**Kick-off: column manipulator with a gripper for rubber bales**

Customers who feed mixers with synthetic rubber still lift 35 kg bales by hand, about one a minute over two shifts. We want a hand-guided manipulator on a floor column, so that one person can do this without carrying the weight. We expect to build 30 a year. It is a middle-priced product.

**The load.** Bales measure 680 x 340 x 150 mm, and their width varies by 15 mm either way. They lie flat in loose, slippery film, and their ends sag when lifted. Rated load is 40 kg; each machine is proof-loaded with 50 kg.

**The work**
- Pick up from the floor and set down at any height up to 1.2 m.
- Cover 0.9 to 2.2 m from the column axis, all the way round, with no limit on turns about the column.
- Turn the bale to any heading.
- Raise and lower at 0.5 m/s, with no more than 50 N from the hand, loaded or empty.
- When parked, stay put against a 100 N sideways push at the handles.

**Safety.** Neither a lost air supply nor a released control may drop the bale or the arm. The bale must not be let go until something else carries it. The operator needs a stop control within reach.

**The site**
- Compressed air at 7 to 8 bar; no electrical supply.
- Clear height 4.6 m.
- Four M20 floor anchors on a 700 mm square.
- Installed mass at most 550 kg, without the bale.
- No paint on surfaces that grip the bale.

**Tool change.** The gripper must come off at our common tool face: 120 mm across, 50 mm spigot, six M10 on a 95 mm circle.

Processes and suppliers are open.

## Design

**1. Loads at full stretch**

I allow 50 kg for the tool, 35 kg for the outer arm and 70 kg for the main arm with its head, each acting at its own centre. These are estimates until parts are weighed.
- Column moment: (90 x 2.63 + 35 x 2.0 + 70 x 0.9) x 9.81 = 3.6 kN m. It reverses as the arm goes round.
- Elbow moment: (90 x 1.1 + 35 x 0.47) x 9.81 = 1.13 kN m.

**2. Air carries the weight**

A counterweight on a 500 mm tail would need 125 x 1,400 / 500 = 350 kg, which breaks the mass limit. It also can't suit both the loaded and the empty tool. An air cylinder can, with two pressure settings.

The main arm is a parallelogram, 1,400 mm long, with a 280 mm tail, so the ratio is 5 to 1. About 165 kg at the head needs 165 x 9.81 x 5 = 8.1 kN. A 160 mm cylinder with a 40 mm rod pulls on 18,850 mm², so it balances at 4.3 bar. A 125 mm cylinder would need about 7.1 bar, more than a 7 bar supply gives.

**3. The pull must stay upright**

A cylinder pinned straight to the tail leans by about 1.5 degrees at the ends of travel. That upsets the balance by some 25 N at the hand, out of the 50 N allowed. Instead, the cylinder pulls a vertical slide, and two rollers on the tail run in its level slots. Both levers then shrink together, and one pressure balances every height.

The slide runs on two 500 mm profile rails with four carriages. The roller axis wanders no more than 22.5 mm from the cylinder's, so the tilting moment at 6 bar is 11,310 x 0.0225 = 254 N m. Rails need a flat seat, so they sit on a milled plate screwed to the welded fork. The slide also carries the brake blade and the stop tab.

**4. Reach and height**

The arm swings 30 degrees each way, which gives 1,400 mm of lift. Reach is 1,400 + 130 + 1,100 = 2,630 mm with the arm level and 2,442 mm at either end of the swing. The elbow turns 300 degrees, which brings the tool in to 0.8 m.

Both arms are 100 x 100 x 3 box section. With the elbow out sideways, the load twists them; a flat link would give way to this, while a closed box sees 20 MPa of shear from it, even if one arm takes it all.

**5. A column that turns without end**

- The column is 170 x 6 tube: 3.6 kN m / 122,400 mm³ = 29 MPa, and about 40 MPa across the 50 mm service hole.
- The gussets run out to 8 mm at the top, because a blunt end on this wall would start a fatigue crack.
- The slew spindle turns in two 70 mm taper roller bearings. Bending at its upper seat is 3.6 kN m / 33,700 mm³ = 107 MPa.
- Air enters through a swivel and the bored spindle, so no hose winds up.
- The fork's post is 170 x 4.5 tube, closed at both ends, and holds 10 litres of air.

**6. Elbow and tool joint**

Both use two 50 mm taper roller bearings. The elbow spindle has a 22 mm bore for the hose loom, and sees 1.13 kN m / 11,800 mm³ = 96 MPa. The tool joint passes four air lines through galleries between O-rings, so the tool turns freely. Its shaft carries the common tool face.

**7. Holding a slippery bale**

Suction would hold the loose film, not the rubber. Forks can't get under a bale on the floor. Two plates therefore press on the long sides, and a pair of links between their levers keeps them in step.

With an assumed friction of 0.3, 50 kg needs 490 / (2 x 0.3) = 820 N a plate; I set 1,200 N as the least. An 80 mm cylinder gives 2,827 x 226 / 2 / 215 = 1,486 N at 6 bar. A 63 mm one gives only 920 N.

The jaws are 6 mm stainless plate. At 8 bar each presses with 1,981 N, and its flange sees about 91 MPa over its full width. If only the 148 mm at the foot plate took it, that would be 197 MPa, so this edge must be worked out before release. A 4 mm plate would see 205 MPa, about the proof stress of 304. Two 3 mm ribs in each jaw sink into the rubber.

**8. Parking**

Springs apply the four disc or blade brakes, and air releases them. Each caliper floats on two pins, so both linings bear. With friction 0.4:
- slew: (3,800 + 3,672) x 0.4 x 0.15 = 450 N m
- elbow: (1,500 + 1,372) x 0.4 x 0.15 = 172 N m
- tool: 149 N m
- lift: 3 kN at the slide, or 600 N at the tool

The second figure in each bracket allows for the springs that hold the caliper clear.

**9. Air logic that fails by holding**

The signals between arm and tool permit by pressure, so losing one of those lines stops the arm or keeps the jaws shut.
- A normally closed valve and a hose-burst valve sit in the lift cylinder's port. A piloted check valve on the grip cylinder keeps the jaws shut.
- A release request first lowers the bale slowly. The jaws open only when the lift pressure shows that the support has taken the weight.
- Three pairs of handles each have two grip buttons. Either of two stop buttons in series vents the tool's controls and applies the brakes. The upper one rises to 2.54 m at a 1.2 m set-down, out of reach, so its twin hangs under the left lowest handlebar, at 1.64 m.
- Most signal hoses are 4 or 6 mm, and the lift hose is 19 mm. The loom runs inside the lower arm and through the elbow.

**10. Making thirty a year**

| Family | Material | Process |
|---|---|---|
| Fork, arms, column | S355, painted | sawn tube and cut plate, welded; bearing seats and pin holes finished after welding |
| Tool frame, jaws, brake discs | 304, bare | laser-cut, folded, turned |
| Pivot pins, roller tracks | C45 | induction hardened, ground |
| Calipers, joint housing | 6061 | milled; turned |
| Fork covers | ABS | vacuum formed, the only pieces with a forming tool of their own |

Cylinders, valves, bearings, rails, linings, handgrips and fittings are bought.

**Assembly**
1. Weld the column, shim it level and anchor it.
2. Weld the fork, screw on the guide plate, fit the slew bearings and bolt the housing to the column.
3. Fit rails, slide, stops, lift brake and cylinder.
4. Pin on both arms, then the links and the cabinet.
5. Build the elbow and outer arm on the bench, and pin the head to the arms.
6. Add the tool joint, then the tool with its control box.
7. Set both balances, the set-down pressure and the grip, and proof-load.

**Service.** Lower the arm first: the exhaust valve vents everything except the lift and grip cylinders. The air left in the lift cylinder still carries the tool, so unbolting the 50 kg gripper would free 490 N upwards against a 600 N brake. A bleed valve in the side of the hose-burst valve therefore empties that cylinder first, once the arm is down on its stop and the jaws are open. Only a hexagon key opens it; shut it before the air returns. Grease nipples serve the upright axes, and a slotted stud takes up lining wear.

**Check against the brief**

| Target | Verdict |
|---|---|
| 40 kg rated, 50 kg proof | Grip 1.8 times the proof load at 6 bar, if friction is 0.3; to be tested. Slew spindle at 50 kg: 3.9 kN m / 33,700 mm³ = 116 MPa, against 315 for S355 |
| Bale width 325 to 355 mm | Met: about 308 to 403 mm between plates at grip height |
| Floor to 1.2 m | Met: jaw edge down to 21 mm; sagging bale ends up to 1.35 m |
| 0.9 to 2.2 m, all round | Met: 0.8 to 2.44 m at every height; slew endless |
| Any heading | Met: the tool joint has no end stop |
| 0.5 m/s, 50 N | To be tested; I expect under 30 N at a steady speed, but friction and regulator error still have to be summed |
| 100 N push when parked | Met by calculation: 123 N at the handle end, set by the elbow |
| Air loss, released control, early release | Provided for; to be tested |
| Stop within reach | Met: the two buttons are 1.34 and 0.44 m above the bale's sagging ends, so the lower one is at 1.64 m for a 1.2 m set-down |
| 7 to 8 bar, no electricity | Met: brakes release from 5.5 bar |
| Clear height 4.6 m | Met: 4.12 m with the arm up |
| Anchors, tool face | Met: 700 mm square for M20; 120 mm face, 50 mm spigot, six M10 on 95 mm |
| 550 kg | Estimated 400 kg, perhaps 460; to be weighed |
| No paint on gripping surfaces | Met: jaws and ribs are bare stainless |
| A bale a minute, two shifts | Fatigue at the gusset tips and service hole to be worked out, then tested: stress there swings by up to 58 and 80 MPa, so the column may need a thicker wall |
| 30 a year, middle price | Processes suit the volume; not costed, so the parts list must be priced |

**Still open**
- The open jaws need about 45 mm free along each side of a bale, so tightly packed layers must be parted first. Ask the buyer how the layers lie; without gaps, the jaws must change.
- The ribs may mark the film. The buyer has yet to say whether that is allowed.
- At a 1.2 m set-down the lowest handle stands at 1.67 m, above most shoulders. The brake and stop buttons beside it can still be reached, but a lower pair of handles is needed.
- A hard swing into the elbow stop carries about 39 J at 45 degrees a second. Stopped within the buffer's 10 mm wall, that means at least 3.9 kN on average. Buffer and pin must be worked out for this, or a damper with more stroke fitted; then the buffer must be tried.

design.py (build123d, millimetres) builds the pieces and their assembly, and ends with product, the parts list, where each made piece names the folder of its shop programs. Its other words: bodies: what moves as one, the first standing still; joins: how the copies of a body hold; joints: a tree, each at 0 in the pose drawn; stops: copies that meet at the end of a range; loops: pins that close a linkage; springs: their two ends; cables: drawn only; order: each copy with the way it comes from, and how far; show: about six seconds of the product at work; stands: false if it is held, hung or bolted down; mounted: what a wall, door or bench holds; yearly: how many are made in a year; spec: the ratings, loads, sizes and flows of such a product; drives: what moves each axis; tools: tool points with their payload; tolerances: datums, sizes and fits that matter, by piece. Part 1 of 6:

FILE: design.py
"""Air-balanced manipulator on a column, with a pinch-jaw tool for bales of synthetic rubber."""

import math

from build123d import *


# ---------------------------------------------------------------- threads
G18, G14, G12, G34 = 9.73, 13.16, 20.96, 26.44  # ISO 228 pipe threads G1/8, G1/4, G1/2, G3/4
PITCH = {4: 0.7, 5: 0.8, 6: 1, 8: 1.25, 10: 1.5, 12: 1.75, 16: 2, 20: 2.5, G18: 0.907, G14: 1.337, G12: 1.814, G34: 1.814}
CLEAR = {4: 4.5, 5: 5.5, 6: 6.6, 8: 9, 10: 11, 12: 13.5, 16: 17.5, 20: 22}  # ISO 273, medium
FINE = 1.5  # pitch of the swivel port, the passage plugs and the gland
SLIP = 0.2  # a round piece in the hole that it is slipped into, to be welded or clamped
EDGE = 1  # lead-in chamfer
DEPTH = {6: 14, 8: 20, 12: 17, G18: 8, G14: 11}  # of blind threads
SEAT_FIT = 0.03  # N7 round a bearing's outer ring
JOURNAL_PLAY = 0.02  # g6 under a taper bearing's inner ring: the load turns with the spindle, so the ring slides on and the nut holds it

# ---------------------------------------------------------------- jaws
BALE_W = 340  # without its loose film
JAW_EDGE_Z, JAW_W, JAW_H, JAW_T, JAW_BEND, JAW_CORNER = 300, 320, 140, 6, 9, 6
JAW_FLANGE, JAW_SHOULDER, JAW_NOSE = 131, 36, 184  # top flange: depth, depth at full width, width at its tip
JAW_TOP_Z, JAW_Y = JAW_EDGE_Z + JAW_H, BALE_W / 2 + JAW_T
FOOT_PLATE_W, FOOT_PLATE_L, FOOT_PLATE_T, FOOT_PLATE_FROM = 148, 105, 10, 26
JAW_BOLTS = [(x, y) for x in (-60, 60) for y in (41, 116)]
SUNK_HEAD_D = 17.9  # ISO 10642 M8, flush with the flange's underside
KEEPER_W, KEEPER_L, KEEPER_T, KEEPER_X = 12, 90, 8, 81  # strips that square the jaw to its foot plate
JAW_STOP_Y = 21  # the screw whose head stands before the foot plate
RIB_L, RIB_W, RIB_T, RIB_UPS = 280, 10, 3, (14, 62)  # inside each jaw, above its edge; they sink into the bale

# ---------------------------------------------------------------- jaw head
HEAD_W, CHEEK_T, HEAD_TOP_Z, HEAD_TOP_T = 110, 8, 635, 10
HEAD_FRONT, HEAD_REAR, HEAD_END = -72, 130, 180  # ends of the flat top, the rear one short by COVER_LAP, and of the slopes
HEAD_BROW_Z, HEAD_CHIN_Z, HEAD_KEEL_Z, HEAD_KEEL = 583, 546, 468, 30
COVER_T, COVER_LAP, COVER_LIP, COVER_SCREW_X, COVER_SCREW_IN = 2, 22, 20, 36, 11
HEAD_HOSE_AT, HEAD_HOSE_HOLE = (33, -32), 26
LEVER_Y, LEVER_Z, LEVER_T, LEVER_EYE = 150, 565, 10, 24
LEVER_BOSS_D, LEVER_BOSS_L, LEVER_BUSH = 30, 91.2, (16, 18, 17, 24)  # bush: bore, seat, length, flange
LEVER_SOLE = (2, 90)  # where a lever stands on its foot plate
SYNC_UP, SYNC_DOWN, SYNC_EYE, SYNC_PIN, SYNC_BUSH = 15, 35, 16, 12, 14  # link between the levers
SYNC_LINK_W, SYNC_LINK_T, SYNC_PLAY, SYNC_SHOULDER, SYNC_SHIM = 28, 6, 0.5, 25, (12.1, 18, 2)
SPACER_D, SPACER_Z = 16, 481  # behind the lowest bolt of the cheek
SENSOR_SCREWS, SENSOR_T, SENSOR_Y = [(0, 507), (35, 517)], 16, 17  # bale sensor behind the right cheek
HEAD_CLIP_AT = (-51, 593)
GRIP_CYLINDER = dict(side=95.5, length=104, holes=72, through=8.5, rod=20, out=10, thread=12, deep=20)  # ISO 21287, 80 x 50
GRIP_Y, GRIP_STROKE, GRIP_OUT, PORT_IN = 76, 50, 17, 8.2
CLEVIS_W, CLEVIS_L, CLEVIS_GAP = 24, 48, 12  # DIN 71752, 12 x 24
BLOCK_W, BLOCK_CORNER, BLOCK_PLAY, BLOCK_SLOT_L, BLOCK_SLOT_OUT = 18, 1.5, 0.3, 24, 1.5  # bronze block on the clevis pin, and its slot
CLEVIS_Z = HEAD_TOP_Z - GRIP_CYLINDER["out"] - GRIP_OUT - CLEVIS_L

# ---------------------------------------------------------------- mast and handlebars
NECK_D, NECK_H, NECK_SOCKET, NECK_ROUND, NECK_PCD = 54, 108, 45, 6, 36
MAST_D, MAST_WALL = 30, 6
MAST_FOOT_Z = HEAD_TOP_Z + NECK_H - NECK_SOCKET
TOOL_Z = 1700  # the face of the rotating joint
TOOL_FLANGE_D, TOOL_SPIGOT, TOOL_PCD, TOOL_FLANGE_T, TOOL_HUB_L, TOOL_SPIGOT_L = 120, 50, 95, 12, 16, 5
BAR_D, BAR_WALL, BAR_ZS, BAR_REACH = 25, 2, (1525, 1118), 300
LOW_BAR_Y, LOW_BAR_Z, LOW_BAR_REACH = 14, 699, 290
YOKE_W, YOKE_H, YOKE_T, YOKE_BEND, YOKE_YS, YOKE_TOP_Z = 136, 145, 8, 12, (-23, 32), 822
HANDGRIP_D, HANDGRIP_L, HANDGRIP_FLANGE, HANDGRIP_END = 31, 124, 42, 4
CLAMP_T, CLAMP_REACH, CLAMP_YS, CLAMP_EYE, CLAMP_EAR, CLAMP_EAR_H, CLAMP_SLIT, CLAMP_SCREW_Y = 12, 42, (-8, 20), 20, 30, 20, 3, -22
BUTTON_X, LOW_BUTTON_X, MUSHROOM_X, BUTTON_OFF = 148, 138, 66, 37
POD_W, POD_L, POD_T, POD_FRONT, POD_SCREW_YS, BUTTON_HOLE = 42, 62, 2, -10, (-2, 14), 22.5  # button housings; IEC 60947 hole

# ---------------------------------------------------------------- control box
SHEET_T = 1.5
BOX_W, BOX_H, BOX_D, BOX_Z = 214, 350, 109, 1321
LUG_W, LUG_H, LUG_T, LUG_SCREWS, LUG_SPAN = 76, 26, 8, 56, 300
BOX_Y = MAST_D / 2 + LUG_T
GAUGE_AT, KNOB_AT, INDICATOR_AT = (63, -27), (65, -117), (38, 73)
GAUGE_D, GAUGE_HOLE, KNOB_HOLE, INDICATOR_HOLE, SELECTOR_UP, SELECTOR_BACK = 46, 10, 24.5, 12.5, 121, 4
GROMMET_X, GROMMET_BACK, GROMMET_HOLE, GROMMET_BORE = 55, 75, 35, 28
LID_D, LID_PLAY, GASKET_T, GASKET_W, STANDOFF_L = 14, 0.4, 3, 12, 110
DIN_RAIL_X, DIN_RAIL_L, SHORT_RAIL_X, SHORT_RAIL_Y, SHORT_RAIL_L = -66, 280, 70, 24, 76  # EN 60715 top hat rails

# ---------------------------------------------------------------- brakes
DISC_D, TOOL_DISC_D, DISC_T, DISC_STOP_PCD, DISC_STOP_HOLES = 340, 300, 9, 200, 12
PAD_IN, BRAKE_HALF = 20, 34.5  # from the rim of a disc to the middle of its pads; from the middle of the disc to each face of the caliper
BRAKE_R, TOOL_BRAKE_R = DISC_D / 2 - PAD_IN, TOOL_DISC_D / 2 - PAD_IN
CALIPER_BACK, CALIPER_THROAT, CALIPER_DEEP, CALIPER_FLOOR, CALIPER_WING = 58, 18, 24, 12, 16
CALIPER_NOTCH, EAR_W, EAR_T = 25, 80, 12
GUIDE_PIN_D, GUIDE_PIN_L, GUIDE_PIN_X, GUIDE_PIN_PLAY = 16, 80, 41, 0.2  # ISO 7379; a caliper floats on two of these
GUIDE_SPRING = dict(wire=2, outer=21, coils=5, free=44, fitted=30)  # 64 N each; they seat the open caliper on its ear
PAD_D, PAD_HOLDER_T, PAD_STUD, LINING_T, PAD_GAP = 36, 14, 15, 6, 0.5
ADJUSTER_T, ADJUSTER_STUD, ADJUSTER_SLOT = 10, 24, (2, 2.5)
# spring-applied cylinders with the holes of ISO 21287; push: newtons of the spring, pins: span of the guide pins
SMALL_BRAKE = dict(bore=63, side=75.5, length=78, holes=56.5, through=6.8, rod=16, out=8, thread=10, deep=16, push=1500, screw=(6, 90), pins=104)
LARGE_BRAKE = dict(bore=100, side=113.5, length=94, holes=89, through=8.5, rod=25, out=8, thread=10, deep=16, push=3800, screw=(8, 110), pins=142)
PAD_BACK = BRAKE_HALF - SMALL_BRAKE["out"]
PAD_TRAVEL = PAD_BACK - PAD_HOLDER_T - LINING_T - DISC_T / 2
STOP_PIN_D, STOP_PIN_L, STOP_PIN_FLANGE, BUFFER_D, BUFFER_H, ANVIL_XS, ANVIL_H = 32, 26, (40, 3), 52, 20, (62, 108), 25  # the elbow's end stop

# ---------------------------------------------------------------- bearings of the upright axes
BEARING_30210 = dict(bore=50, od=90, width=21.75, cone=20, cup=17, roller=9.4, race=16, lean=14.12, apex=-128, slant=143.5)
BEARING_30214 = dict(bore=70, od=125, width=26.25, cone=24, cup=21, roller=12.9, race=16, lean=14.144, apex=-179.9, slant=199.5)
SMALL_SEAL, LARGE_SEAL = (70, 90, 10), (90, 125, 12)  # DIN 3760
SMALL_NUT, LARGE_NUT = (50, 70, 11, 1.5), (70, 92, 12, 2)  # DIN 981 KM10, KM14: thread, outside, height, pitch
HUB_D, HUB_PCD, HUB_SCREWS, DISC_SCREWS = 120, 105, 8, 8  # elbow and rotating joint share these
HUB_SEAL_DEPTH, HUB_NUT_DEPTH = SMALL_SEAL[2] + 1 + BEARING_30210["width"], 39.25
HUB_THROUGH, NIPPLE_THREAD, NIPPLE_ANGLE = 80, 8, 270  # bore behind the cups; depth and place of the M6 grease holes
GREASE_RING_D, GREASE_RING_T = 121, 0.5  # keeps the grease in the lower slew bearing

# ---------------------------------------------------------------- rotating joint
ROTARY_FLANGE_T, ROTARY_L, ROTARY_BORE, CAGE_ROOM, WEEP_D, WEEP_ANGLE = 25, 170, 50.2, 8, 3, 200
ROTARY_HUB_Z = BRAKE_HALF + DISC_T / 2  # underside of the housing, over the tool face
ROTARY_LAND_Z = ROTARY_HUB_Z + HUB_SEAL_DEPTH + CAGE_ROOM
ROTARY_PITCH, O_RING, O_GROOVE, AIR_GROOVE = 18, (50, 3), (55.3, 4.15), (56, 6)  # the grooves are in the housing
WAIST_D, WAIST_L, WAIST_RAMP = 48.5, 6, 2  # round each port of the shaft, so that no O-ring touches a hole's edge on the way in
O_RING_ZS = [ROTARY_LAND_Z + 5 + k * ROTARY_PITCH for k in range(5)]
AIR_ZS = [z + ROTARY_PITCH / 2 for z in O_RING_ZS[:-1]]
PASSAGE_D, PASSAGE_R, PASSAGE_PLUG, CROSS_D, RECESS_DEPTH = 12.5, 12.5, (14, 8), 5, 6
OUTLET_ANGLES, INLET_ANGLES = (225, 135, 315, 45), (48, 76, 104, 132)  # galleries from below: SET-DOWN, RUN, LOAD, SUPPLY

# ---------------------------------------------------------------- terminal arm and elbow
TERMINAL_REACH, ELBOW_POSE, ELBOW_SWING = 1100, 90, 150
BOX_SECTION, BOX_WALL, BOX_CORNER, CAP_T, CAP_VENT_Z, CAP_VENT = 100, 3, 6, 4, -40, 6
TERMINAL_TAIL, TERMINAL_END, TERMINAL_PLATE_T, TERMINAL_CLIP_XS = 60, 520, 10, (260, 470)
RIVET_NUT = dict(hole=9, head=13, rim=1.5, body=14, neck=7.2, thread=6.5)  # M6, flat head
DROP_D, DROP_WALL, DROP_BEND, DROP_SLANT, DROP_END, DROP_INSET = 70, 5, 175, 150, 140, 20
DROP_OFFSET = DROP_BEND + DROP_SLANT * math.sin(math.radians(45))
DROP_START = TERMINAL_END - DROP_INSET
DROP_FLANGE_D, DROP_FLANGE_T, DROP_SOCKET, DROP_SPIGOT_L = 130, 16, 6, 3
ELBOW_L, ELBOW_SPIGOT, ELBOW_BORE, ELBOW_MOUTH, ELBOW_PROUD = 140, 60, 22, 3, 8

# ---------------------------------------------------------------- parallelogram
ARM_L, ARM_SPAN, ARM_TAIL, ARM_OVER, ARM_SWING, ARM_POSE = 1400, 250, 280, 50, 30, 17.5
ARM_HOSE_X, ARM_HOSE_HOLE, LINK_X = 200, 25, 270  # the loom enters this far from the fork, and leaves this far from the head
BOSS_D, BOSS_L, BOSS_PILOT, NEEDLE = 50, 132, 31.2, (25, 32, 20)  # HK2520-2RS
THRUST_WASHER = (26, 44, 1.5)
PLATE_T, FORK_GAP, PIN_D, PIN_PLAY = 12, 136, 25, 0.02
FORK_W = FORK_GAP + 2 * PLATE_T
WASHER_D, WASHER_T = 48, 4
PIN_SHIM = (25, 35, 1)  # DIN 988, chosen to suit the plates: the washers seat on the pin, and never draw the fork shut
STUD_D, STUD_HALF, STUD_JOURNAL, LINK_BUSH, LINK_W, LINK_T = 25, 66, 11.8, (20, 23, 11.5, 30), 50, 10
HEAD_REACH, HEAD_DROP, HEAD_BASE_T, HEAD_BASE_XS, HEAD_BASE_W, GLAND_THREAD, HEAD_EYE = 130, 80, 15, (40, 210), 180, 25, 48
TAIL_EYE, TAIL_GRAB, TAIL_ARCH, TAIL_SLING = 36, 190, (-150, 100), 16
ROLLER, ROLLER_SHAFT_D, ROLLER_Y, ROLLER_SPACER_D = (20, 47, 25), 20, 22, 30  # NATR20

# ---------------------------------------------------------------- fork, slide and lift cylinder
UPRIGHT_W, TABLE_Z, TABLE_T, TABLE_HALF, FOOT_Z, FOOT_T, FOOT_R = 170, -390, 15, 92, -905, 25, 100
FOOT_TAIL_X, FOOT_TAIL_W = -320, 150
PIPE_D, PIPE_WALL, COLUMN_WALL = 170, 4.5, 6  # post and column; the column's bending reverses as the arm slews
POST_PORT_ZS, PORT_BOSS_HOLE, PORT_BOSS_L = (110, 200), 22, 16
DRAIN_Y, DRAIN_D = 65, 6  # in the floor of the reservoir
FORK_COVER = dict(rim=20, height=28, wall=2.5, draft=5, round=8, foot=-370)
FORK_COVER_SCREWS = [(x, z) for x in (-76, 76) for z in (-30, -340)]
GUIDE_X, GUIDE_HALF, RAIL_Y, RAIL_Z = -102, 82, 66, -650
GUIDE_T, GUIDE_SHOULDER, GUIDE_TOP_Z, GUIDE_SCREW_Y, GUIDE_SINK = 12, 3, -385, 42, (15, 8)
SLIDE_T, SLIDE_SHOULDER, SEAT_PLAY, BLADE_W = 10, 2, 1, 42  # one rail and its carriages lie against a shoulder, the other finds its place
RAIL_L, RAIL_W, RAIL_H, RAIL_PITCH, RAIL_HOLES, RAIL_SINK = 500, 20, 17.5, 60, 9, 8.5  # size 20 profile rail
CARRIAGE_H, CARRIAGE_W, CARRIAGE_L, CARRIAGE_HOLES, CARRIAGE_SPAN = 30, 44, 77.5, (36, 32), 140
SLIDE_GAP, SLIDE_FOOT, SLIDE_HALF, SLIDE_BACK_TOP, LEG_XS = 48, -748, 90, -550, (-170, -110)
TONGUE_L, TONGUE_PLAY = 100, 0.5  # each leg forks over the slide's back, and is welded to both its faces before they are milled
SLIDE_X = GUIDE_X - CARRIAGE_H - SLIDE_T  # rear face of the slide's back, which is also the blade of the lift brake
LIFT_BRAKE_Y, LIFT_BRAKE_Z = 150, -555
LIFT_X, LIFT_STROKE = -265, 2 * ARM_TAIL * math.sin(math.radians(ARM_SWING))
SLIDE_POSE = ARM_TAIL * math.sin(math.radians(ARM_POSE))
TRACK_L, TRACK_LIP, TRACK_W, TRACK_T, TRACK_PLAY, TRACK_SCREWS = 100, 6, 26, 8, 0.3, [(-35, 17), (35, 17)]
TRACK_Z = ROLLER[1] / 2 + TRACK_PLAY
CROSS_SPINDLE_D, CROSS_SPINDLE_Z, CROSS_SPINDLE_FLATS, CROSS_SPINDLE_L = 40, -85, 30, 71.6
LIFT_CYLINDER = dict(cap=180, barrel=170, rods=140, eye=55, eye_w=90, length=480, cap_h=50, rod=40, pin=30)  # ISO 15552, 160 x 300
LIFT_PIN_Z, LIFT_LUG_Y, LIFT_LUG_W = -865, 46, 90
LIMIT_AT, LIMIT_ROD_L, LIMIT_TAB_Z, LIMIT_BUFFER = (-156, -RAIL_Y), 450, -680, (11.6, 24, 10)
CABINET_Z = -660

# ---------------------------------------------------------------- slew and column
SLEW_D, SLEW_L, SLEW_THROUGH, SLEW_PCD, SLEW_FLANGE_DOWN, SLEW_NUT_DEPTH = 150, 220, 114, 138, 155, 30
SLEW_SEAL_DEPTH = LARGE_SEAL[2] + 2 + BEARING_30214["width"]
SLEW_SPIGOT, SLEW_AIR, SLEW_PROUD, SPINDLE_END = 80, 14.5, 20, 4  # the spindle ends above the post's drain
FLANGE_D, FLANGE_T, SLEW_FLANGE_T, FLANGE_PCD, FLANGE_BOLTS = 270, 20, 18, 225, 8
BASE_W, BASE_T, ANCHOR_SPAN, BASE_VENT = 800, 15, 700, 140
GUSSET_W, GUSSET_H, GUSSET_T, GUSSET_TIP, GUSSET_TOE, GUSSET_SWEEP, GUSSET_SNIPE = 360, 420, 6, 8, 20, 400, 12
GUSSET_HOLE, GUSSET_HOLE_AT = 25, (35, 180)
FILTER_Z, COLUMN_HOSE_Z, COLUMN_HOSE_HOLE, SERVICE_DOWN, SERVICE_HOLE = 1400, 1750, 25, 70, 50

# heights that follow from the sizes above
ROTARY_TOP_Z = TOOL_Z + ROTARY_HUB_Z + ROTARY_L
TERMINAL_Z = ROTARY_TOP_Z + DROP_FLANGE_T - DROP_SOCKET + DROP_END + DROP_OFFSET
TERMINAL_DECK = BOX_SECTION / 2 + EAR_T
ELBOW_HUB_Z = TERMINAL_DECK + BRAKE_HALF + DISC_T / 2
PIVOT_Z = TERMINAL_Z + ELBOW_HUB_Z + ELBOW_L + HEAD_BASE_T + HEAD_DROP + ARM_SPAN + ARM_L * math.sin(math.radians(ARM_POSE))
SLEW_TOP = FOOT_Z - FOOT_T - BRAKE_HALF - DISC_T / 2
COLUMN_TOP_Z = PIVOT_Z + SLEW_TOP - SLEW_FLANGE_DOWN - SLEW_FLANGE_T
COLUMN_L = COLUMN_TOP_Z - FLANGE_T - BASE_T
POST_L = TABLE_Z - TABLE_T - FOOT_Z
MAST_L = TOOL_Z - EAR_T - MAST_FOOT_Z
SLEW_SPINDLE_Z = SLEW_TOP - SLEW_L + SLEW_NUT_DEPTH - BEARING_30214["width"] - GREASE_RING_T - LARGE_NUT[2] - SPINDLE_END
SERVICE_Z = PIVOT_Z + SLEW_SPINDLE_Z - SERVICE_DOWN

# ---------------------------------------------------------------- drawing aids
ON, UNDER = (Align.CENTER, Align.CENTER, Align.MIN), (Align.CENTER, Align.CENTER, Align.MAX)
UP, DOWN, LEFT, RIGHT, FRONT, BACK = (0, 0, 1), (0, 0, -1), (-1, 0, 0), (1, 0, 0), (0, -1, 0), (0, 1, 0)
SIDES = (-1, 1)


def polar(radius, angle):
    return radius * math.cos(math.radians(angle)), radius * math.sin(math.radians(angle))


def bolt_circle(count, diameter, first=0):
    return [polar(diameter / 2, first + k * 360 / count) for k in range(count)]


def square(width, height=None):
    return [(x * width / 2, y * (height or width) / 2) for x in SIDES for y in SIDES]


def facing(origin, normal, x_dir=None):
    """The place whose z points along normal."""
    return Location(Plane(origin=origin, x_dir=x_dir, z_dir=normal) if x_dir else Plane(origin=origin, z_dir=normal))


def radial(radius, angle, z):
    """The place on a round wall whose z points outward and whose x points up."""
    return facing((*polar(radius, angle), z), (*polar(1, angle), 0), UP)


def outline(*corners):
    """A closed outline through corners (x, y) or (x, y, radius)."""
    with BuildSketch() as flat:
        Polygon(*[corner[:2] for corner in corners], align=None)
        for x, y, *radius in corners:
            if radius:
                fillet(flat.vertices().sort_by_distance((x, y, 0))[0], radius[0])
    return flat.sketch


def folded(path, thickness, radius):
    """The section of a bent sheet. path follows its outside and turns clockwise at each bend."""
    points = [Vector(*point) for point in path]
    inward = [(b - a).normalized().cross(Vector(UP)) for a, b in zip(points, points[1:])]
    pairs = zip(inward[:1] + inward, inward + inward[-1:])
    inside = [point + (a + b) * (thickness / (1 + a.dot(b))) for point, (a, b) in zip(points, pairs)]

    def face(line, r):
        return [(p.X, p.Y, r) if 0 < k < len(line) - 1 else (p.X, p.Y) for k, p in enumerate(line)]

    return outline(*face(points, radius + thickness), *face(inside, radius)[::-1])


def stepped(*steps, start=0):
    """The half section of (diameter, top) steps up the axis, for a revolve."""
    points, low = [(0, start)], start
    for diameter, top in steps:
        points += [(diameter / 2, low), (diameter / 2, top)]
        low = top
    with BuildSketch(Plane.XZ) as half:
        Polygon(*points, (0, low), align=None)
    return half.sketch


def rims(part, *places):
    """The round edges of a turned part at (diameter, z)."""
    rounds = part.edges().filter_by(GeomType.CIRCLE)
    return [e for e in rounds for d, z in places if abs(e.radius - d / 2) < 1e-3 and (e.arc_center - Vector(0, 0, z)).length < 1e-3]


def drilled(diameter, depth, point=140):
    """A blind hole with its drill point, down from z = 0."""
    with BuildPart() as hole:
        with BuildSketch(Plane.XZ):
            Polygon((0, 0), (diameter / 2, 0), (diameter / 2, -depth), (0, -depth - diameter / 2 / math.tan(math.radians(point / 2))), align=None)
        revolve(axis=Axis.Z)
    return hole.part


def tap_drill(thread, pitch=None):
    return round(thread - (pitch or PITCH[thread]), 1)


def tapped(thread, depth=None):
    """A blind tapped hole, down from z = 0; its drill runs three pitches deeper."""
    depth = depth or DEPTH[thread]
    with BuildPart() as hole:
        add(drilled(tap_drill(thread), depth + 3 * PITCH[thread]))
        Cylinder(thread / 2, depth, align=UNDER)
    return hole.part


def holes(places, diameter):
    """Round holes, to take out of a sketch."""
    with BuildSketch() as flat:
        with Locations(*places):
            Circle(diameter / 2)
    return flat.sketch


def guide_pins(size, radius=0):
    return [(radius + GUIDE_PIN_X, side * size["pins"] / 2) for side in SIDES]


def mirrored(half):
    """The corners of an outline that is symmetric about x, from those above it."""
    return [*[(x, -y, *radius) for x, y, *radius in half[::-1]], *half]


def caliper_ear(size, radius):
    """The corners above x, from the tip inward, of the plate under a caliper whose pads stand at this radius."""
    wide = size["pins"] / 2 + CALIPER_WING
    return [(radius + CALIPER_BACK, wide, 8), (radius + CALIPER_DEEP, wide, 8), (radius - PAD_IN, size["holes"] / 2 + 12, 20)]


def caliper_seat(size, radius):
    """The M12 holes of the caliper's guide pins, and the notch that clears its adjusting nut."""
    with BuildSketch() as flat:
        add(holes(guide_pins(size, radius), 12))
        with Locations((radius + CALIPER_BACK, 0)):
            SlotCenterToCenter(2 * CALIPER_BACK, CALIPER_NOTCH)
    return flat.sketch


# ================================================================ the tool
JAW_SECTION = [(0, -JAW_H), (0, 0), (JAW_FLANGE, 0)]


def make_jaw():
    with BuildPart() as jaw:
        with BuildSketch(Plane.YZ):
            add(folded(JAW_SECTION, JAW_T, JAW_BEND))
        extrude(amount=JAW_W / 2, both=True)
        fillet(jaw.edges().filter_by(Axis.Y).group_by(Axis.Z)[0], JAW_CORNER)
        with BuildSketch():
            Polygon((JAW_W / 2, JAW_SHOULDER), (JAW_W / 2, JAW_FLANGE), (JAW_NOSE / 2, JAW_FLANGE), align=None)
            mirror(about=Plane.YZ)
        extrude(amount=-JAW_T, mode=Mode.SUBTRACT)
        with Locations(*[facing((x, y, -JAW_T), DOWN) for x, y in JAW_BOLTS]):
            CounterSinkHole(CLEAR[8] / 2, SUNK_HEAD_D / 2, JAW_T, 90)
        with Locations((0, JAW_STOP_Y, 0)):
            Hole(5 / 2, JAW_T)
    return jaw.part


def make_jaw_rib():
    with BuildPart() as rib:
        with BuildSketch():
            SlotOverall(RIB_L, RIB_W)
        extrude(amount=RIB_T)
    return rib.part


def make_keeper():
    with BuildPart() as keeper:
        with BuildSketch():
            RectangleRounded(KEEPER_W, KEEPER_L, 3)
        extrude(amount=KEEPER_T)
    return keeper.part


def make_foot_plate():
    with BuildPart() as plate:
        with BuildSketch():
            with Locations((0, FOOT_PLATE_FROM + FOOT_PLATE_L / 2)):
                RectangleRounded(FOOT_PLATE_W, FOOT_PLATE_L, 6)
            add(holes(JAW_BOLTS, CLEAR[8]), mode=Mode.SUBTRACT)
        extrude(amount=FOOT_PLATE_T)
    return plate.part


LEVER_SOLE_Y = JAW_TOP_Z + FOOT_PLATE_T - LEVER_Z
NEAR_SYNC_AT, FAR_SYNC_AT, CLEVIS_AT = (LEVER_Y, SYNC_UP), (LEVER_Y, -SYNC_DOWN), (LEVER_Y + GRIP_Y, CLEVIS_Z - LEVER_Z)


def make_near_lever():
    """A bell crank about the origin: the jaw hangs below, and the arm reaches under the cylinder."""
    (sync_x, sync_y), (tip_x, tip_y), (heel, toe) = NEAR_SYNC_AT, CLEVIS_AT, LEVER_SOLE
    with BuildPart() as lever:
        with BuildSketch():
            add(outline((heel, LEVER_SOLE_Y), (toe, LEVER_SOLE_Y), (toe - 40, -70, 20), (sync_x - 50, -SYNC_UP + 3, 40),
                        (sync_x + 25, -SYNC_UP + 3, 60), (tip_x - 12, tip_y - 20, 30), (tip_x + 24, tip_y - 20, 10), (tip_x + 24, tip_y + 19, 10),
                        (tip_x - 22, tip_y + 21, 30), (sync_x + 8, sync_y + 23, 30), (-LEVER_EYE - 6, LEVER_EYE, LEVER_EYE)))
            Circle((LEVER_BOSS_D + SLIP) / 2, mode=Mode.SUBTRACT)
            add(holes([NEAR_SYNC_AT], SYNC_BUSH), mode=Mode.SUBTRACT)
            with Locations((tip_x + BLOCK_SLOT_OUT, tip_y)):
                RectangleRounded(BLOCK_SLOT_L, BLOCK_W + BLOCK_PLAY, BLOCK_CORNER, mode=Mode.SUBTRACT)
        extrude(amount=LEVER_T / 2, both=True)
    return lever.part


def make_slide_block():
    """Spreads the pull of the clevis pin over the flank of the near lever's slot."""
    with BuildPart() as block:
        with BuildSketch():
            RectangleRounded(BLOCK_W, BLOCK_W, BLOCK_CORNER)
            Circle(SYNC_PIN / 2, mode=Mode.SUBTRACT)
        extrude(amount=LEVER_T / 2, both=True)
    return block.part


def make_far_lever():
    """Its arm dips under the near lever's, and ends at the link between them."""
    (sync_x, sync_y), (heel, toe) = FAR_SYNC_AT, LEVER_SOLE
    with BuildPart() as lever:
        with BuildSketch():
            add(outline((heel, LEVER_SOLE_Y), (toe, LEVER_SOLE_Y), (toe, -92, 10), (sync_x + 8, sync_y - 11), (sync_x - 8, sync_y + 11),
                        (toe + 5, -54, 20), (40, -54, 15), (LEVER_EYE, LEVER_EYE, LEVER_EYE - 2), (-LEVER_EYE - 6, LEVER_EYE, LEVER_EYE - 2)))
            add(holes([FAR_SYNC_AT], 2 * SYNC_EYE))
            Circle((LEVER_BOSS_D + SLIP) / 2, mode=Mode.SUBTRACT)
            add(holes([FAR_SYNC_AT], SYNC_BUSH), mode=Mode.SUBTRACT)
        extrude(amount=LEVER_T / 2, both=True)
    return lever.part


def make_lever_boss():
    with BuildPart() as boss:
        Cylinder(LEVER_BOSS_D / 2, LEVER_BOSS_L, align=ON)
        Hole(LEVER_BUSH[1] / 2)
        chamfer(boss.edges().filter_by(GeomType.CIRCLE), EDGE / 2)
    return boss.part


SYNC_LINK_HOLES = [(0, SYNC_UP), (0, -SYNC_DOWN)]


def make_sync_link():
    with BuildPart() as link:
        with BuildSketch():
            with Locations((0, (SYNC_UP - SYNC_DOWN) / 2)):
                SlotCenterToCenter(SYNC_UP + SYNC_DOWN, SYNC_LINK_W, rotation=90)
            add(holes(SYNC_LINK_HOLES, SYNC_PIN), mode=Mode.SUBTRACT)
        extrude(amount=SYNC_LINK_T)
    return link.part


CHEEK_PIVOTS = [(side * LEVER_Y, LEVER_Z) for side in SIDES]


def cheek_blank():
    """The side of the jaw head, with a seat along its top for the top plate."""
    under = HEAD_TOP_Z - HEAD_TOP_T
    with BuildSketch() as flat:
        add(outline((HEAD_FRONT, under), (HEAD_FRONT, HEAD_TOP_Z - 0.5), (-HEAD_END, HEAD_BROW_Z - 0.5, 4), (-HEAD_END, HEAD_CHIN_Z, 10),
                    (-HEAD_KEEL, HEAD_KEEL_Z, 20), (HEAD_KEEL, HEAD_KEEL_Z, 20), (HEAD_END, HEAD_CHIN_Z, 10),
                    (HEAD_END, HEAD_BROW_Z - 0.5, 4), (HEAD_REAR + COVER_LAP, under - 14), (HEAD_REAR + COVER_LAP, under)))
        add(holes(CHEEK_PIVOTS, LEVER_BUSH[0]), mode=Mode.SUBTRACT)
        add(holes([(0, SPACER_Z)], CLEAR[6]), mode=Mode.SUBTRACT)
    return flat.sketch


def make_left_cheek():
    with BuildPart() as cheek:
        extrude(cheek_blank(), CHEEK_T)
    return cheek.part


def make_right_cheek():
    with BuildPart() as cheek:
        with BuildSketch():
            add(cheek_blank())
            add(holes([*SENSOR_SCREWS, HEAD_CLIP_AT], CLEAR[6]), mode=Mode.SUBTRACT)
        extrude(amount=CHEEK_T)
    return cheek.part


NECK_SCREWS = bolt_circle(4, NECK_PCD, 45)
GRIP_SCREWS = [(x, y + GRIP_Y) for x, y in square(GRIP_CYLINDER["holes"])]
COVER_SCREWS = [(side * COVER_SCREW_X, HEAD_FRONT + COVER_SCREW_IN) for side in SIDES]


def make_head_top():
    with BuildPart() as top:
        with BuildSketch():
            with Locations((0, HEAD_FRONT)):
                Rectangle(HEAD_W, HEAD_REAR + COVER_LAP - HEAD_FRONT, align=(Align.CENTER, Align.MIN))
            add(holes(NECK_SCREWS, CLEAR[8]), mode=Mode.SUBTRACT)
            add(holes(GRIP_SCREWS, 8), mode=Mode.SUBTRACT)
            add(holes(COVER_SCREWS, 5), mode=Mode.SUBTRACT)
            add(holes([(0, GRIP_Y)], GRIP_CYLINDER["rod"] + 16), mode=Mode.SUBTRACT)
            add(holes([HEAD_HOSE_AT], HEAD_HOSE_HOLE), mode=Mode.SUBTRACT)
        extrude(amount=HEAD_TOP_T)
    return top.part


COVER_SECTION = [(-HEAD_END - COVER_T - 8, HEAD_BROW_Z - COVER_LIP + COVER_T), (-HEAD_END - COVER_T, HEAD_BROW_Z + COVER_T),
                 (HEAD_FRONT - COVER_T, HEAD_TOP_Z + COVER_T), (HEAD_FRONT + COVER_LAP, HEAD_TOP_Z + COVER_T)]


def make_head_cover():
    with BuildPart() as cover:
        with BuildSketch(Plane.YZ):
            add(folded(COVER_SECTION, COVER_T, COVER_T))
        extrude(amount=HEAD_W / 2, both=True)
        with BuildSketch(Plane.XY.offset(HEAD_TOP_Z)):
            add(holes(COVER_SCREWS, CLEAR[5]))
        extrude(amount=COVER_T, mode=Mode.SUBTRACT)
    return cover.part


SPACER_L = HEAD_W - 2 * CHEEK_T


def make_cheek_spacer():
    """Ties the cheeks together at their keel."""
    with BuildPart() as spacer:
        Cylinder(SPACER_D / 2, SPACER_L, align=ON)
        chamfer(spacer.edges().filter_by(GeomType.CIRCLE), EDGE / 2)
        with Locations(facing((0, 0, 0), DOWN), (0, 0, SPACER_L)):
            add(tapped(6), mode=Mode.SUBTRACT)
    return spacer.part


def make_neck():
    with BuildPart() as neck:
        Cylinder(NECK_D / 2, NECK_H, align=ON)
        chamfer(rims(neck, (NECK_D, NECK_H)), NECK_ROUND)
        chamfer(rims(neck, (NECK_D, 0)), EDGE)
        with Locations((0, 0, NECK_H)):
            Cylinder((MAST_D + SLIP) / 2, NECK_SOCKET, align=UNDER, mode=Mode.SUBTRACT)
        with Locations(*[facing((x, y, 0), DOWN) for x, y in NECK_SCREWS]):
            add(tapped(8), mode=Mode.SUBTRACT)
    return neck.part


def tube(diameter, wall, length):
    with BuildPart() as pipe:
        with BuildSketch():
            Circle(diameter / 2)
            Circle(diameter / 2 - wall, mode=Mode.SUBTRACT)
        extrude(amount=length)
    return pipe.part


def make_mast():
    with BuildPart() as mast:
        add(tube(MAST_D, MAST_WALL, MAST_L))
    return mast.part


TOOL_BOLTS = bolt_circle(6, TOOL_PCD)


def make_mast_flange():
    """Its face is z = 0; the spigot passes through the brake arm into the rotating joint."""
    low, top = -TOOL_FLANGE_T - TOOL_HUB_L, EAR_T + TOOL_SPIGOT_L
    with BuildPart() as flange:
        revolve(stepped((MAST_D + 14, -TOOL_FLANGE_T), (TOOL_FLANGE_D, 0), (TOOL_SPIGOT - 0.05, top), start=low), Axis.Z)
        Hole((MAST_D + SLIP) / 2)
        chamfer(rims(flange, (TOOL_SPIGOT - 0.05, top), (TOOL_FLANGE_D, 0), (TOOL_FLANGE_D, -TOOL_FLANGE_T)), EDGE)
        with Locations(*TOOL_BOLTS):
            Hole(CLEAR[10] / 2)
    return flange.part


def make_brake_arm():
    with BuildPart() as arm:
        with BuildSketch():
            add(outline(*mirrored([*caliper_ear(SMALL_BRAKE, TOOL_BRAKE_R), (0, EAR_W / 2)])))
            Circle(TOOL_FLANGE_D / 2)
            Circle((TOOL_SPIGOT + 2 * SLIP) / 2, mode=Mode.SUBTRACT)
            add(holes(TOOL_BOLTS, CLEAR[10]), mode=Mode.SUBTRACT)
            add(caliper_seat(SMALL_BRAKE, TOOL_BRAKE_R), mode=Mode.SUBTRACT)
        extrude(amount=EAR_T)
    return arm.part


BAR_FROM, BAR_TO = 10, BAR_REACH - HANDGRIP_END


def make_handlebar():
    """Half a bar along x, notched to the mast."""
    with BuildPart() as bar:
        with Locations(facing((BAR_FROM, 0, 0), RIGHT)):
            add(tube(BAR_D, BAR_WALL, BAR_TO - BAR_FROM))
        Hole(MAST_D / 2)
    return bar.part


LOW_BAR_L = LOW_BAR_REACH - HANDGRIP_END - YOKE_W / 2


def make_low_handlebar():
    with BuildPart() as bar:
        add(tube(BAR_D, BAR_WALL, LOW_BAR_L))
    return bar.part


YOKE_SECTION = [(-YOKE_W / 2, -YOKE_H), (-YOKE_W / 2, 0), (YOKE_W / 2, 0), (YOKE_W / 2, -YOKE_H)]


def make_yoke():
    """The inverted U that carries the low handlebars past the neck."""
    with BuildPart() as yoke:
        with BuildSketch(Plane.XZ.offset(-YOKE_YS[1])):
            add(folded(YOKE_SECTION, YOKE_T, YOKE_BEND))
        extrude(amount=YOKE_YS[1] - YOKE_YS[0])
        Hole((MAST_D + SLIP) / 2)
    return yoke.part


CLAMP_HOLES = [(y, side * BUTTON_OFF) for y in POD_SCREW_YS for side in SIDES]


def make_bar_clamp():
    """A slit collar with a wing above and below the bar; either takes a button housing."""
    front, rear = CLAMP_YS
    with BuildPart() as clamp:
        with BuildSketch():
            with Locations(((front + rear) / 2, 0)):
                RectangleRounded(rear - front, 2 * CLAMP_REACH, 3)
            Circle(CLAMP_EYE - 1)
            with Locations((-CLAMP_EAR / 2, 0)):
                RectangleRounded(CLAMP_EAR, CLAMP_EAR_H, 2)
                Rectangle(CLAMP_EAR, CLAMP_SLIT, mode=Mode.SUBTRACT)
            Circle((BAR_D + SLIP) / 2, mode=Mode.SUBTRACT)
            add(holes(CLAMP_HOLES, 4), mode=Mode.SUBTRACT)
        extrude(amount=CLAMP_T / 2, both=True)
        with Locations(facing((CLAMP_SCREW_Y, 0, 0), BACK)):
            Cylinder(CLEAR[5] / 2, CLAMP_EAR_H / 2, align=ON, mode=Mode.SUBTRACT)
            Cylinder(5 / 2, CLAMP_EAR_H / 2, align=UNDER, mode=Mode.SUBTRACT)
    return clamp.part


KNUCKLE, POD_KNUCKLE = 2 * SHEET_T, 2 * POD_T  # outside radius of the bends in thin sheet
CORNER_GAP = 0.3
POD_HOLE_YS = [y - POD_FRONT for y in POD_SCREW_YS]


def make_button_housing():
    """Folded from its top, open below and behind. The origin is the middle of its face."""
    half = POD_W / 2
    with BuildPart() as pod:
        with BuildSketch(Plane.XZ.offset(-POD_KNUCKLE)):
            add(folded([(-half, -half), (-half, half), (half, half), (half, -half)], POD_T, POD_T))
        extrude(amount=POD_KNUCKLE - POD_L)
        with BuildSketch(Plane.YZ):
            add(folded([(0, -half), (0, half), (POD_L, half)], POD_T, POD_T))
        extrude(amount=half - POD_KNUCKLE, both=True)
        with Locations((0, POD_T / 2, -half)):
            Box(POD_W, POD_T, POD_W - POD_KNUCKLE, align=ON)
        with Locations(*[(side * (half - POD_T / 2), POD_KNUCKLE, -half) for side in SIDES]):
            Box(POD_T, 2 * (POD_T - CORNER_GAP), POD_W - POD_KNUCKLE, align=ON)
        with Locations(facing((0, 0, 0), FRONT)):
            Cylinder(BUTTON_HOLE / 2, POD_T, align=UNDER, mode=Mode.SUBTRACT)
        with Locations(*[facing((0, y, 0), RIGHT) for y in POD_HOLE_YS]):  # one wall takes the screws, the other passes the key
            Hole(CLEAR[4] / 2)
    return pod.part


def tray(width, height, depth):
    """Sheet folded back on four sides from a face at z = 0, with its walls corner to corner."""
    with BuildPart() as pan:
        for across, along, plane in ((width, height, Plane.XZ), (height, width, Plane.YZ)):
            with BuildSketch(plane):
                add(folded([(-across / 2, -depth), (-across / 2, 0), (across / 2, 0), (across / 2, -depth)], SHEET_T, SHEET_T))
            extrude(amount=along / 2 - KNUCKLE, both=True)
            with BuildSketch(plane):
                with Locations(*[(side * (across - SHEET_T) / 2, -(depth + KNUCKLE) / 2) for side in SIDES]):
                    Rectangle(SHEET_T, depth - KNUCKLE)
            extrude(amount=along / 2 - SHEET_T - CORNER_GAP, both=True)
    return pan.part


BOX_SCREWS = square(LUG_SCREWS, LUG_SPAN)
PANEL_HOLES = [(GAUGE_AT, GAUGE_HOLE), (KNOB_AT, KNOB_HOLE), (INDICATOR_AT, INDICATOR_HOLE)]
SELECTOR_DEPTHS = [SELECTOR_BACK + y for y in POD_HOLE_YS]


def make_cabinet():
    with BuildPart() as box:
        add(tray(BOX_W, BOX_H, BOX_D))
        with Locations(*BOX_SCREWS):
            Hole(CLEAR[6] / 2)
        with Locations(*[facing((side * GROMMET_X, 0, -GROMMET_BACK), BACK) for side in SIDES]):
            Hole(GROMMET_HOLE / 2)
    return box.part


def make_control_box():
    with BuildPart() as box:
        add(make_cabinet())
        for place, diameter in PANEL_HOLES:
            with Locations(place):
                Cylinder(diameter / 2, SHEET_T, align=UNDER, mode=Mode.SUBTRACT)
        with Locations(*[facing((BOX_W / 2, SELECTOR_UP, -depth), RIGHT) for depth in SELECTOR_DEPTHS]):
            Cylinder(CLEAR[4] / 2, SHEET_T, align=UNDER, mode=Mode.SUBTRACT)
    return box.part


LID_W, LID_H = (size + 2 * (SHEET_T + LID_PLAY) for size in (BOX_W, BOX_H))


def make_lid():
    with BuildPart() as lid:
        add(tray(LID_W, LID_H, LID_D))
        with Locations(*BOX_SCREWS):
            Hole(CLEAR[6] / 2)
    return lid.part


def make_lid_gasket():
    """Keeps dust out of the seam. The box is not tight: its valves exhaust through the grommets."""
    with BuildPart() as gasket:
        with BuildSketch():
            RectangleRounded(BOX_W, BOX_H, 1)
            RectangleRounded(BOX_W - 2 * GASKET_W, BOX_H - 2 * GASKET_W, 3, mode=Mode.SUBTRACT)
        extrude(amount=GASKET_T)
    return gasket.part


LUG_HOLES = [(side * LUG_SCREWS / 2, 0) for side in SIDES]


def lug(thickness, hole):
    with BuildPart() as plate:
        with BuildSketch():
            RectangleRounded(LUG_W, LUG_H, 5)
            add(holes(LUG_HOLES, hole), mode=Mode.SUBTRACT)
        extrude(amount=thickness)
    return plate.part


def make_box_lug():
    return lug(LUG_T, CLEAR[6])


def make_pipe_lug():
    return lug(PLATE_T, 6)


# ================================================================ brakes
DISC_STOPS = bolt_circle(DISC_STOP_HOLES, DISC_STOP_PCD)
HUB_DISC_SCREWS, SLEW_DISC_SCREWS = bolt_circle(DISC_SCREWS, HUB_PCD, 45), bolt_circle(DISC_SCREWS, SLEW_PCD, 45)
HUB_DISC_BORE, SLEW_DISC_BORE = SMALL_SEAL[0] + 10, LARGE_SEAL[0] + 20


def brake_disc(diameter, bore, screws, stops=()):
    with BuildPart() as disc:
        with BuildSketch():
            Circle(diameter / 2)
            Circle(bore / 2, mode=Mode.SUBTRACT)
            add(holes(screws, CLEAR[6]), mode=Mode.SUBTRACT)
            if stops:  # a stop bolts through any of these
                add(holes(stops, CLEAR[16]), mode=Mode.SUBTRACT)
        extrude(amount=DISC_T)
    return disc.part


def make_brake_disc():
    return brake_disc(DISC_D, HUB_DISC_BORE, HUB_DISC_SCREWS, DISC_STOPS)


def make_slew_disc():
    return brake_disc(DISC_D, SLEW_DISC_BORE, SLEW_DISC_SCREWS, DISC_STOPS)


def make_tool_disc():
    """Within the operator's reach, so it has no open holes, and its rim is broken."""
    with BuildPart() as disc:
        add(brake_disc(TOOL_DISC_D, HUB_DISC_BORE, HUB_DISC_SCREWS))
        chamfer(rims(disc, (TOOL_DISC_D, 0), (TOOL_DISC_D, DISC_T)), EDGE / 2)
    return disc.part


CALIPER_BORE, SPRING_POCKET = PAD_D + 0.5, GUIDE_SPRING["outer"] + 1
SPRING_SEAT_Z = GUIDE_PIN_L - GUIDE_SPRING["fitted"] - BRAKE_HALF


def brake_thread(size):
    """The thread of a brake cylinder's screws, and how deep the caliper is tapped for them."""
    thread, length = size["screw"]
    return thread, length - size["length"] + 2


def caliper(size):
    """The disc's middle is z = 0, the pads' axis is z, and the back of the C lies at +x, with a wing for each guide pin."""
    half, wide, wing = math.ceil(size["side"] / 2), size["pins"] / 2 + CALIPER_WING, GUIDE_PIN_X - CALIPER_WING
    with BuildPart() as body:
        with BuildSketch():
            add(outline(*mirrored([(CALIPER_BACK, wide, 8), (wing, wide, 8), (wing, half, 11), (-half, half, 4)])))
        extrude(amount=BRAKE_HALF, both=True)
        with Locations((CALIPER_DEEP, 0, 0)):
            Box(2 * half + CALIPER_DEEP, 2 * wide, CALIPER_THROAT, align=(Align.MAX, Align.CENTER, Align.CENTER), mode=Mode.SUBTRACT)
        with Locations((0, 0, BRAKE_HALF)):
            Hole(CALIPER_BORE / 2, 2 * BRAKE_HALF - CALIPER_FLOOR)
            Hole(10 / 2)
            with Locations(*square(size["holes"])):
                add(tapped(*brake_thread(size)), mode=Mode.SUBTRACT)
            with Locations(*guide_pins(size)):
                CounterBoreHole((GUIDE_PIN_D + GUIDE_PIN_PLAY) / 2, SPRING_POCKET / 2, BRAKE_HALF - SPRING_SEAT_Z)
    return body.part


def make_caliper():
    return caliper(SMALL_BRAKE)


def make_large_caliper():
    return caliper(LARGE_BRAKE)


def make_caliper_spring():
    with BuildPart() as spring:
        add(tube(GUIDE_SPRING["outer"], GUIDE_SPRING["wire"], GUIDE_SPRING["fitted"]))
    return spring.part


def make_stop_pin():
    """Bolted up to the elbow's disc at z = 0; its flange keeps the buffer on."""
    flange, thick = STOP_PIN_FLANGE
    with BuildPart() as pin:
        revolve(stepped((flange, thick - STOP_PIN_L), (STOP_PIN_D, 0), start=-STOP_PIN_L), Axis.Z)
        chamfer(rims(pin, (STOP_PIN_D, 0), (flange, -STOP_PIN_L)), EDGE / 2)
        Hole(16 / 2)
    return pin.part


def make_stop_anvil():
    """The buffer meets one flank or the other, and never the caliper behind it."""
    width = 2 * polar(DISC_STOP_PCD / 2, ELBOW_SWING)[1] - BUFFER_D
    with BuildPart() as anvil:
        with BuildSketch():
            with Locations((sum(ANVIL_XS) / 2, 0)):
                RectangleRounded(ANVIL_XS[1] - ANVIL_XS[0], width, 4)
        extrude(amount=ANVIL_H)
    return anvil.part


PAD_RELIEF = (7.8, 2.5)


def pad(thickness, stud):
    with BuildPart() as holder:
        revolve(stepped((PAD_D, 0), PAD_RELIEF, (10, stud), start=-thickness), Axis.Z)
        chamfer(rims(holder, (10, stud), (PAD_D, 0)), EDGE)
    return holder.part


def make_pad_holder():
    """Its stud goes into the piston rod."""
    return pad(PAD_HOLDER_T, PAD_STUD)


def make_pad_adjuster():
    """Its stud goes through the caliper; a screwdriver sets the gap, and takes up wear."""
    with BuildPart() as adjuster:
        add(pad(ADJUSTER_T, ADJUSTER_STUD))
        with Locations((0, 0, ADJUSTER_STUD)):
            Box(PAD_D, *ADJUSTER_SLOT, align=UNDER, mode=Mode.SUBTRACT)
    return adjuster.part


def make_brake_lining():
    with BuildPart() as lining:
        Cylinder(PAD_D / 2, LINING_T, align=ON)
    return lining.part


# ================================================================ rotating joint and elbow
HUB_BOLTS = bolt_circle(HUB_SCREWS, HUB_PCD, 180 / HUB_SCREWS)


def hub(length):
    """A housing for two opposed taper roller bearings: seal and disc below, flange screws on top."""
    seat, shoulder = BEARING_30210["od"] - SEAT_FIT, length - HUB_NUT_DEPTH
    with BuildPart() as housing:
        Cylinder(HUB_D / 2, length, align=ON)
        revolve(stepped((seat, HUB_SEAL_DEPTH), (HUB_THROUGH, shoulder), (seat, length)), Axis.Z, mode=Mode.SUBTRACT)
        chamfer(rims(housing, *[(d, z) for d in (HUB_D, seat) for z in (0, length)], (HUB_THROUGH, HUB_SEAL_DEPTH), (HUB_THROUGH, shoulder)), EDGE)
        with Locations(*[(x, y, length) for x, y in HUB_BOLTS]):
            add(tapped(8), mode=Mode.SUBTRACT)
        with Locations(*[facing((x, y, 0), DOWN) for x, y in HUB_DISC_SCREWS]):
            add(tapped(6), mode=Mode.SUBTRACT)
    return housing.part


def hub_journals(collar, nut):
    """The ground steps of a hub's spindle: the seal's land, and the seat of both bearings."""
    return [(SMALL_SEAL[0], collar), (BEARING_30210["bore"] - JOURNAL_PLAY, nut - 2)]


def grease_hole(wall):
    """Tapped M6 for a nipple, down from z = 0 and on through the wall."""
    with BuildPart() as hole:
        Cylinder(6 / 2, NIPPLE_THREAD, align=UNDER)
        Cylinder(tap_drill(6) / 2, wall + EDGE, align=UNDER)
    return hole.part


HUB_WALL = (HUB_D - HUB_THROUGH) / 2
ELBOW_NIPPLE = radial(HUB_D / 2, NIPPLE_ANGLE, ELBOW_L / 2)


def make_elbow_housing():
    with BuildPart() as housing:
        add(hub(ELBOW_L))
        with Locations(ELBOW_NIPPLE):
            add(grease_hole(HUB_WALL), mode=Mode.SUBTRACT)
    return housing.part


INLETS = [radial(HUB_D / 2, angle, z - ROTARY_HUB_Z) for angle, z in zip(INLET_ANGLES, AIR_ZS)]
LAND_ZS = (HUB_SEAL_DEPTH + CAGE_ROOM, ROTARY_L - HUB_NUT_DEPTH - CAGE_ROOM)

ROTARY_NIPPLES, WEEPS = ([radial(HUB_D / 2, angle, z + side * CAGE_ROOM / 2) for z, side in zip(LAND_ZS, SIDES)]
                         for angle in (NIPPLE_ANGLE, WEEP_ANGLE))


def make_rotary_housing():
    """Holds five O-rings with an air gallery between each two. Behind each cup is room for its cage, with a nipple and a weep hole."""
    with BuildPart() as housing:
        add(hub(ROTARY_L))
        with Locations((0, 0, LAND_ZS[0])):
            add(tube(HUB_THROUGH, (HUB_THROUGH - ROTARY_BORE) / 2, LAND_ZS[1] - LAND_ZS[0]))
        chamfer(rims(housing, *[(ROTARY_BORE, z) for z in LAND_ZS]), EDGE)
        with BuildSketch(Plane.XZ):
            for (floor, width), heights in ((O_GROOVE, O_RING_ZS), (AIR_GROOVE, AIR_ZS)):
                with Locations(*[(0, z - ROTARY_HUB_Z) for z in heights]):
                    Rectangle(floor / 2, width, align=(Align.MIN, Align.CENTER))
        revolve(axis=Axis.Z, mode=Mode.SUBTRACT)
        with Locations(*INLETS):
            add(tapped(G18), mode=Mode.SUBTRACT)
            Cylinder(CROSS_D / 2, HUB_D / 2, align=UNDER, mode=Mode.SUBTRACT)
        with Locations(*ROTARY_NIPPLES):
            add(grease_hole(HUB_WALL), mode=Mode.SUBTRACT)
        with Locations(*WEEPS):
            Cylinder(WEEP_D / 2, HUB_WALL + EDGE, align=UNDER, mode=Mode.SUBTRACT)
    return housing.part


ROTARY_NUT_Z = ROTARY_HUB_Z + ROTARY_L - HUB_NUT_DEPTH + BEARING_30210["width"]
ROTARY_SHAFT_L = ROTARY_NUT_Z + SMALL_NUT[2] + 2
ROTARY_GROUND = hub_journals(ROTARY_HUB_Z + HUB_SEAL_DEPTH - BEARING_30210["width"], ROTARY_NUT_Z)
OUTLETS = [radial(TOOL_FLANGE_D / 2, angle, ROTARY_FLANGE_T * 0.7) for angle in OUTLET_ANGLES]
PASSAGES = [facing((*polar(PASSAGE_R, angle), RECESS_DEPTH), DOWN) for angle in OUTLET_ANGLES]
PASSAGE_DEPTHS = [z + CROSS_D / 2 - RECESS_DEPTH for z in AIR_ZS]
GROOVE_PORTS = [radial(WAIST_D / 2, angle, z) for angle, z in zip(OUTLET_ANGLES, AIR_ZS)]


def make_rotary_shaft():
    """Each of four passages runs from a shallow waist down to a port in the rim of the tool flange."""
    bore = BEARING_30210["bore"]
    with BuildPart() as shaft:
        revolve(stepped((TOOL_FLANGE_D, ROTARY_FLANGE_T), *ROTARY_GROUND, (bore, ROTARY_SHAFT_L)), Axis.Z)
        Cylinder(TOOL_SPIGOT / 2, RECESS_DEPTH, align=ON, mode=Mode.SUBTRACT)
        chamfer(rims(shaft, (TOOL_FLANGE_D, 0), (TOOL_FLANGE_D, ROTARY_FLANGE_T), (TOOL_SPIGOT, 0), (bore, ROTARY_SHAFT_L), ROTARY_GROUND[0]),
                EDGE)
        with BuildSketch(Plane.XZ):
            with Locations(*[(0, z) for z in AIR_ZS]):
                Polygon(*mirrored([(bore / 2, WAIST_L / 2 + WAIST_RAMP), (WAIST_D / 2, WAIST_L / 2)]), align=None)
        revolve(axis=Axis.Z, mode=Mode.SUBTRACT)
        for place, depth in zip(PASSAGES, PASSAGE_DEPTHS):
            with Locations(place):
                add(drilled(PASSAGE_D, depth, 118), mode=Mode.SUBTRACT)
                Cylinder(PASSAGE_PLUG[0] / 2, PASSAGE_PLUG[1] + 1, align=UNDER, mode=Mode.SUBTRACT)
        with Locations(*GROOVE_PORTS):
            Cylinder(CROSS_D / 2, WAIST_D / 2 - PASSAGE_R, align=UNDER, mode=Mode.SUBTRACT)
        with Locations(*OUTLETS):
            add(tapped(G18), mode=Mode.SUBTRACT)
            Cylinder(CROSS_D / 2, TOOL_FLANGE_D / 2 - PASSAGE_R, align=UNDER, mode=Mode.SUBTRACT)
        with Locations(*[(x, y, ROTARY_FLANGE_T) for x, y in TOOL_BOLTS]):
            Hole(10 / 2, ROTARY_FLANGE_T)
    return shaft.part
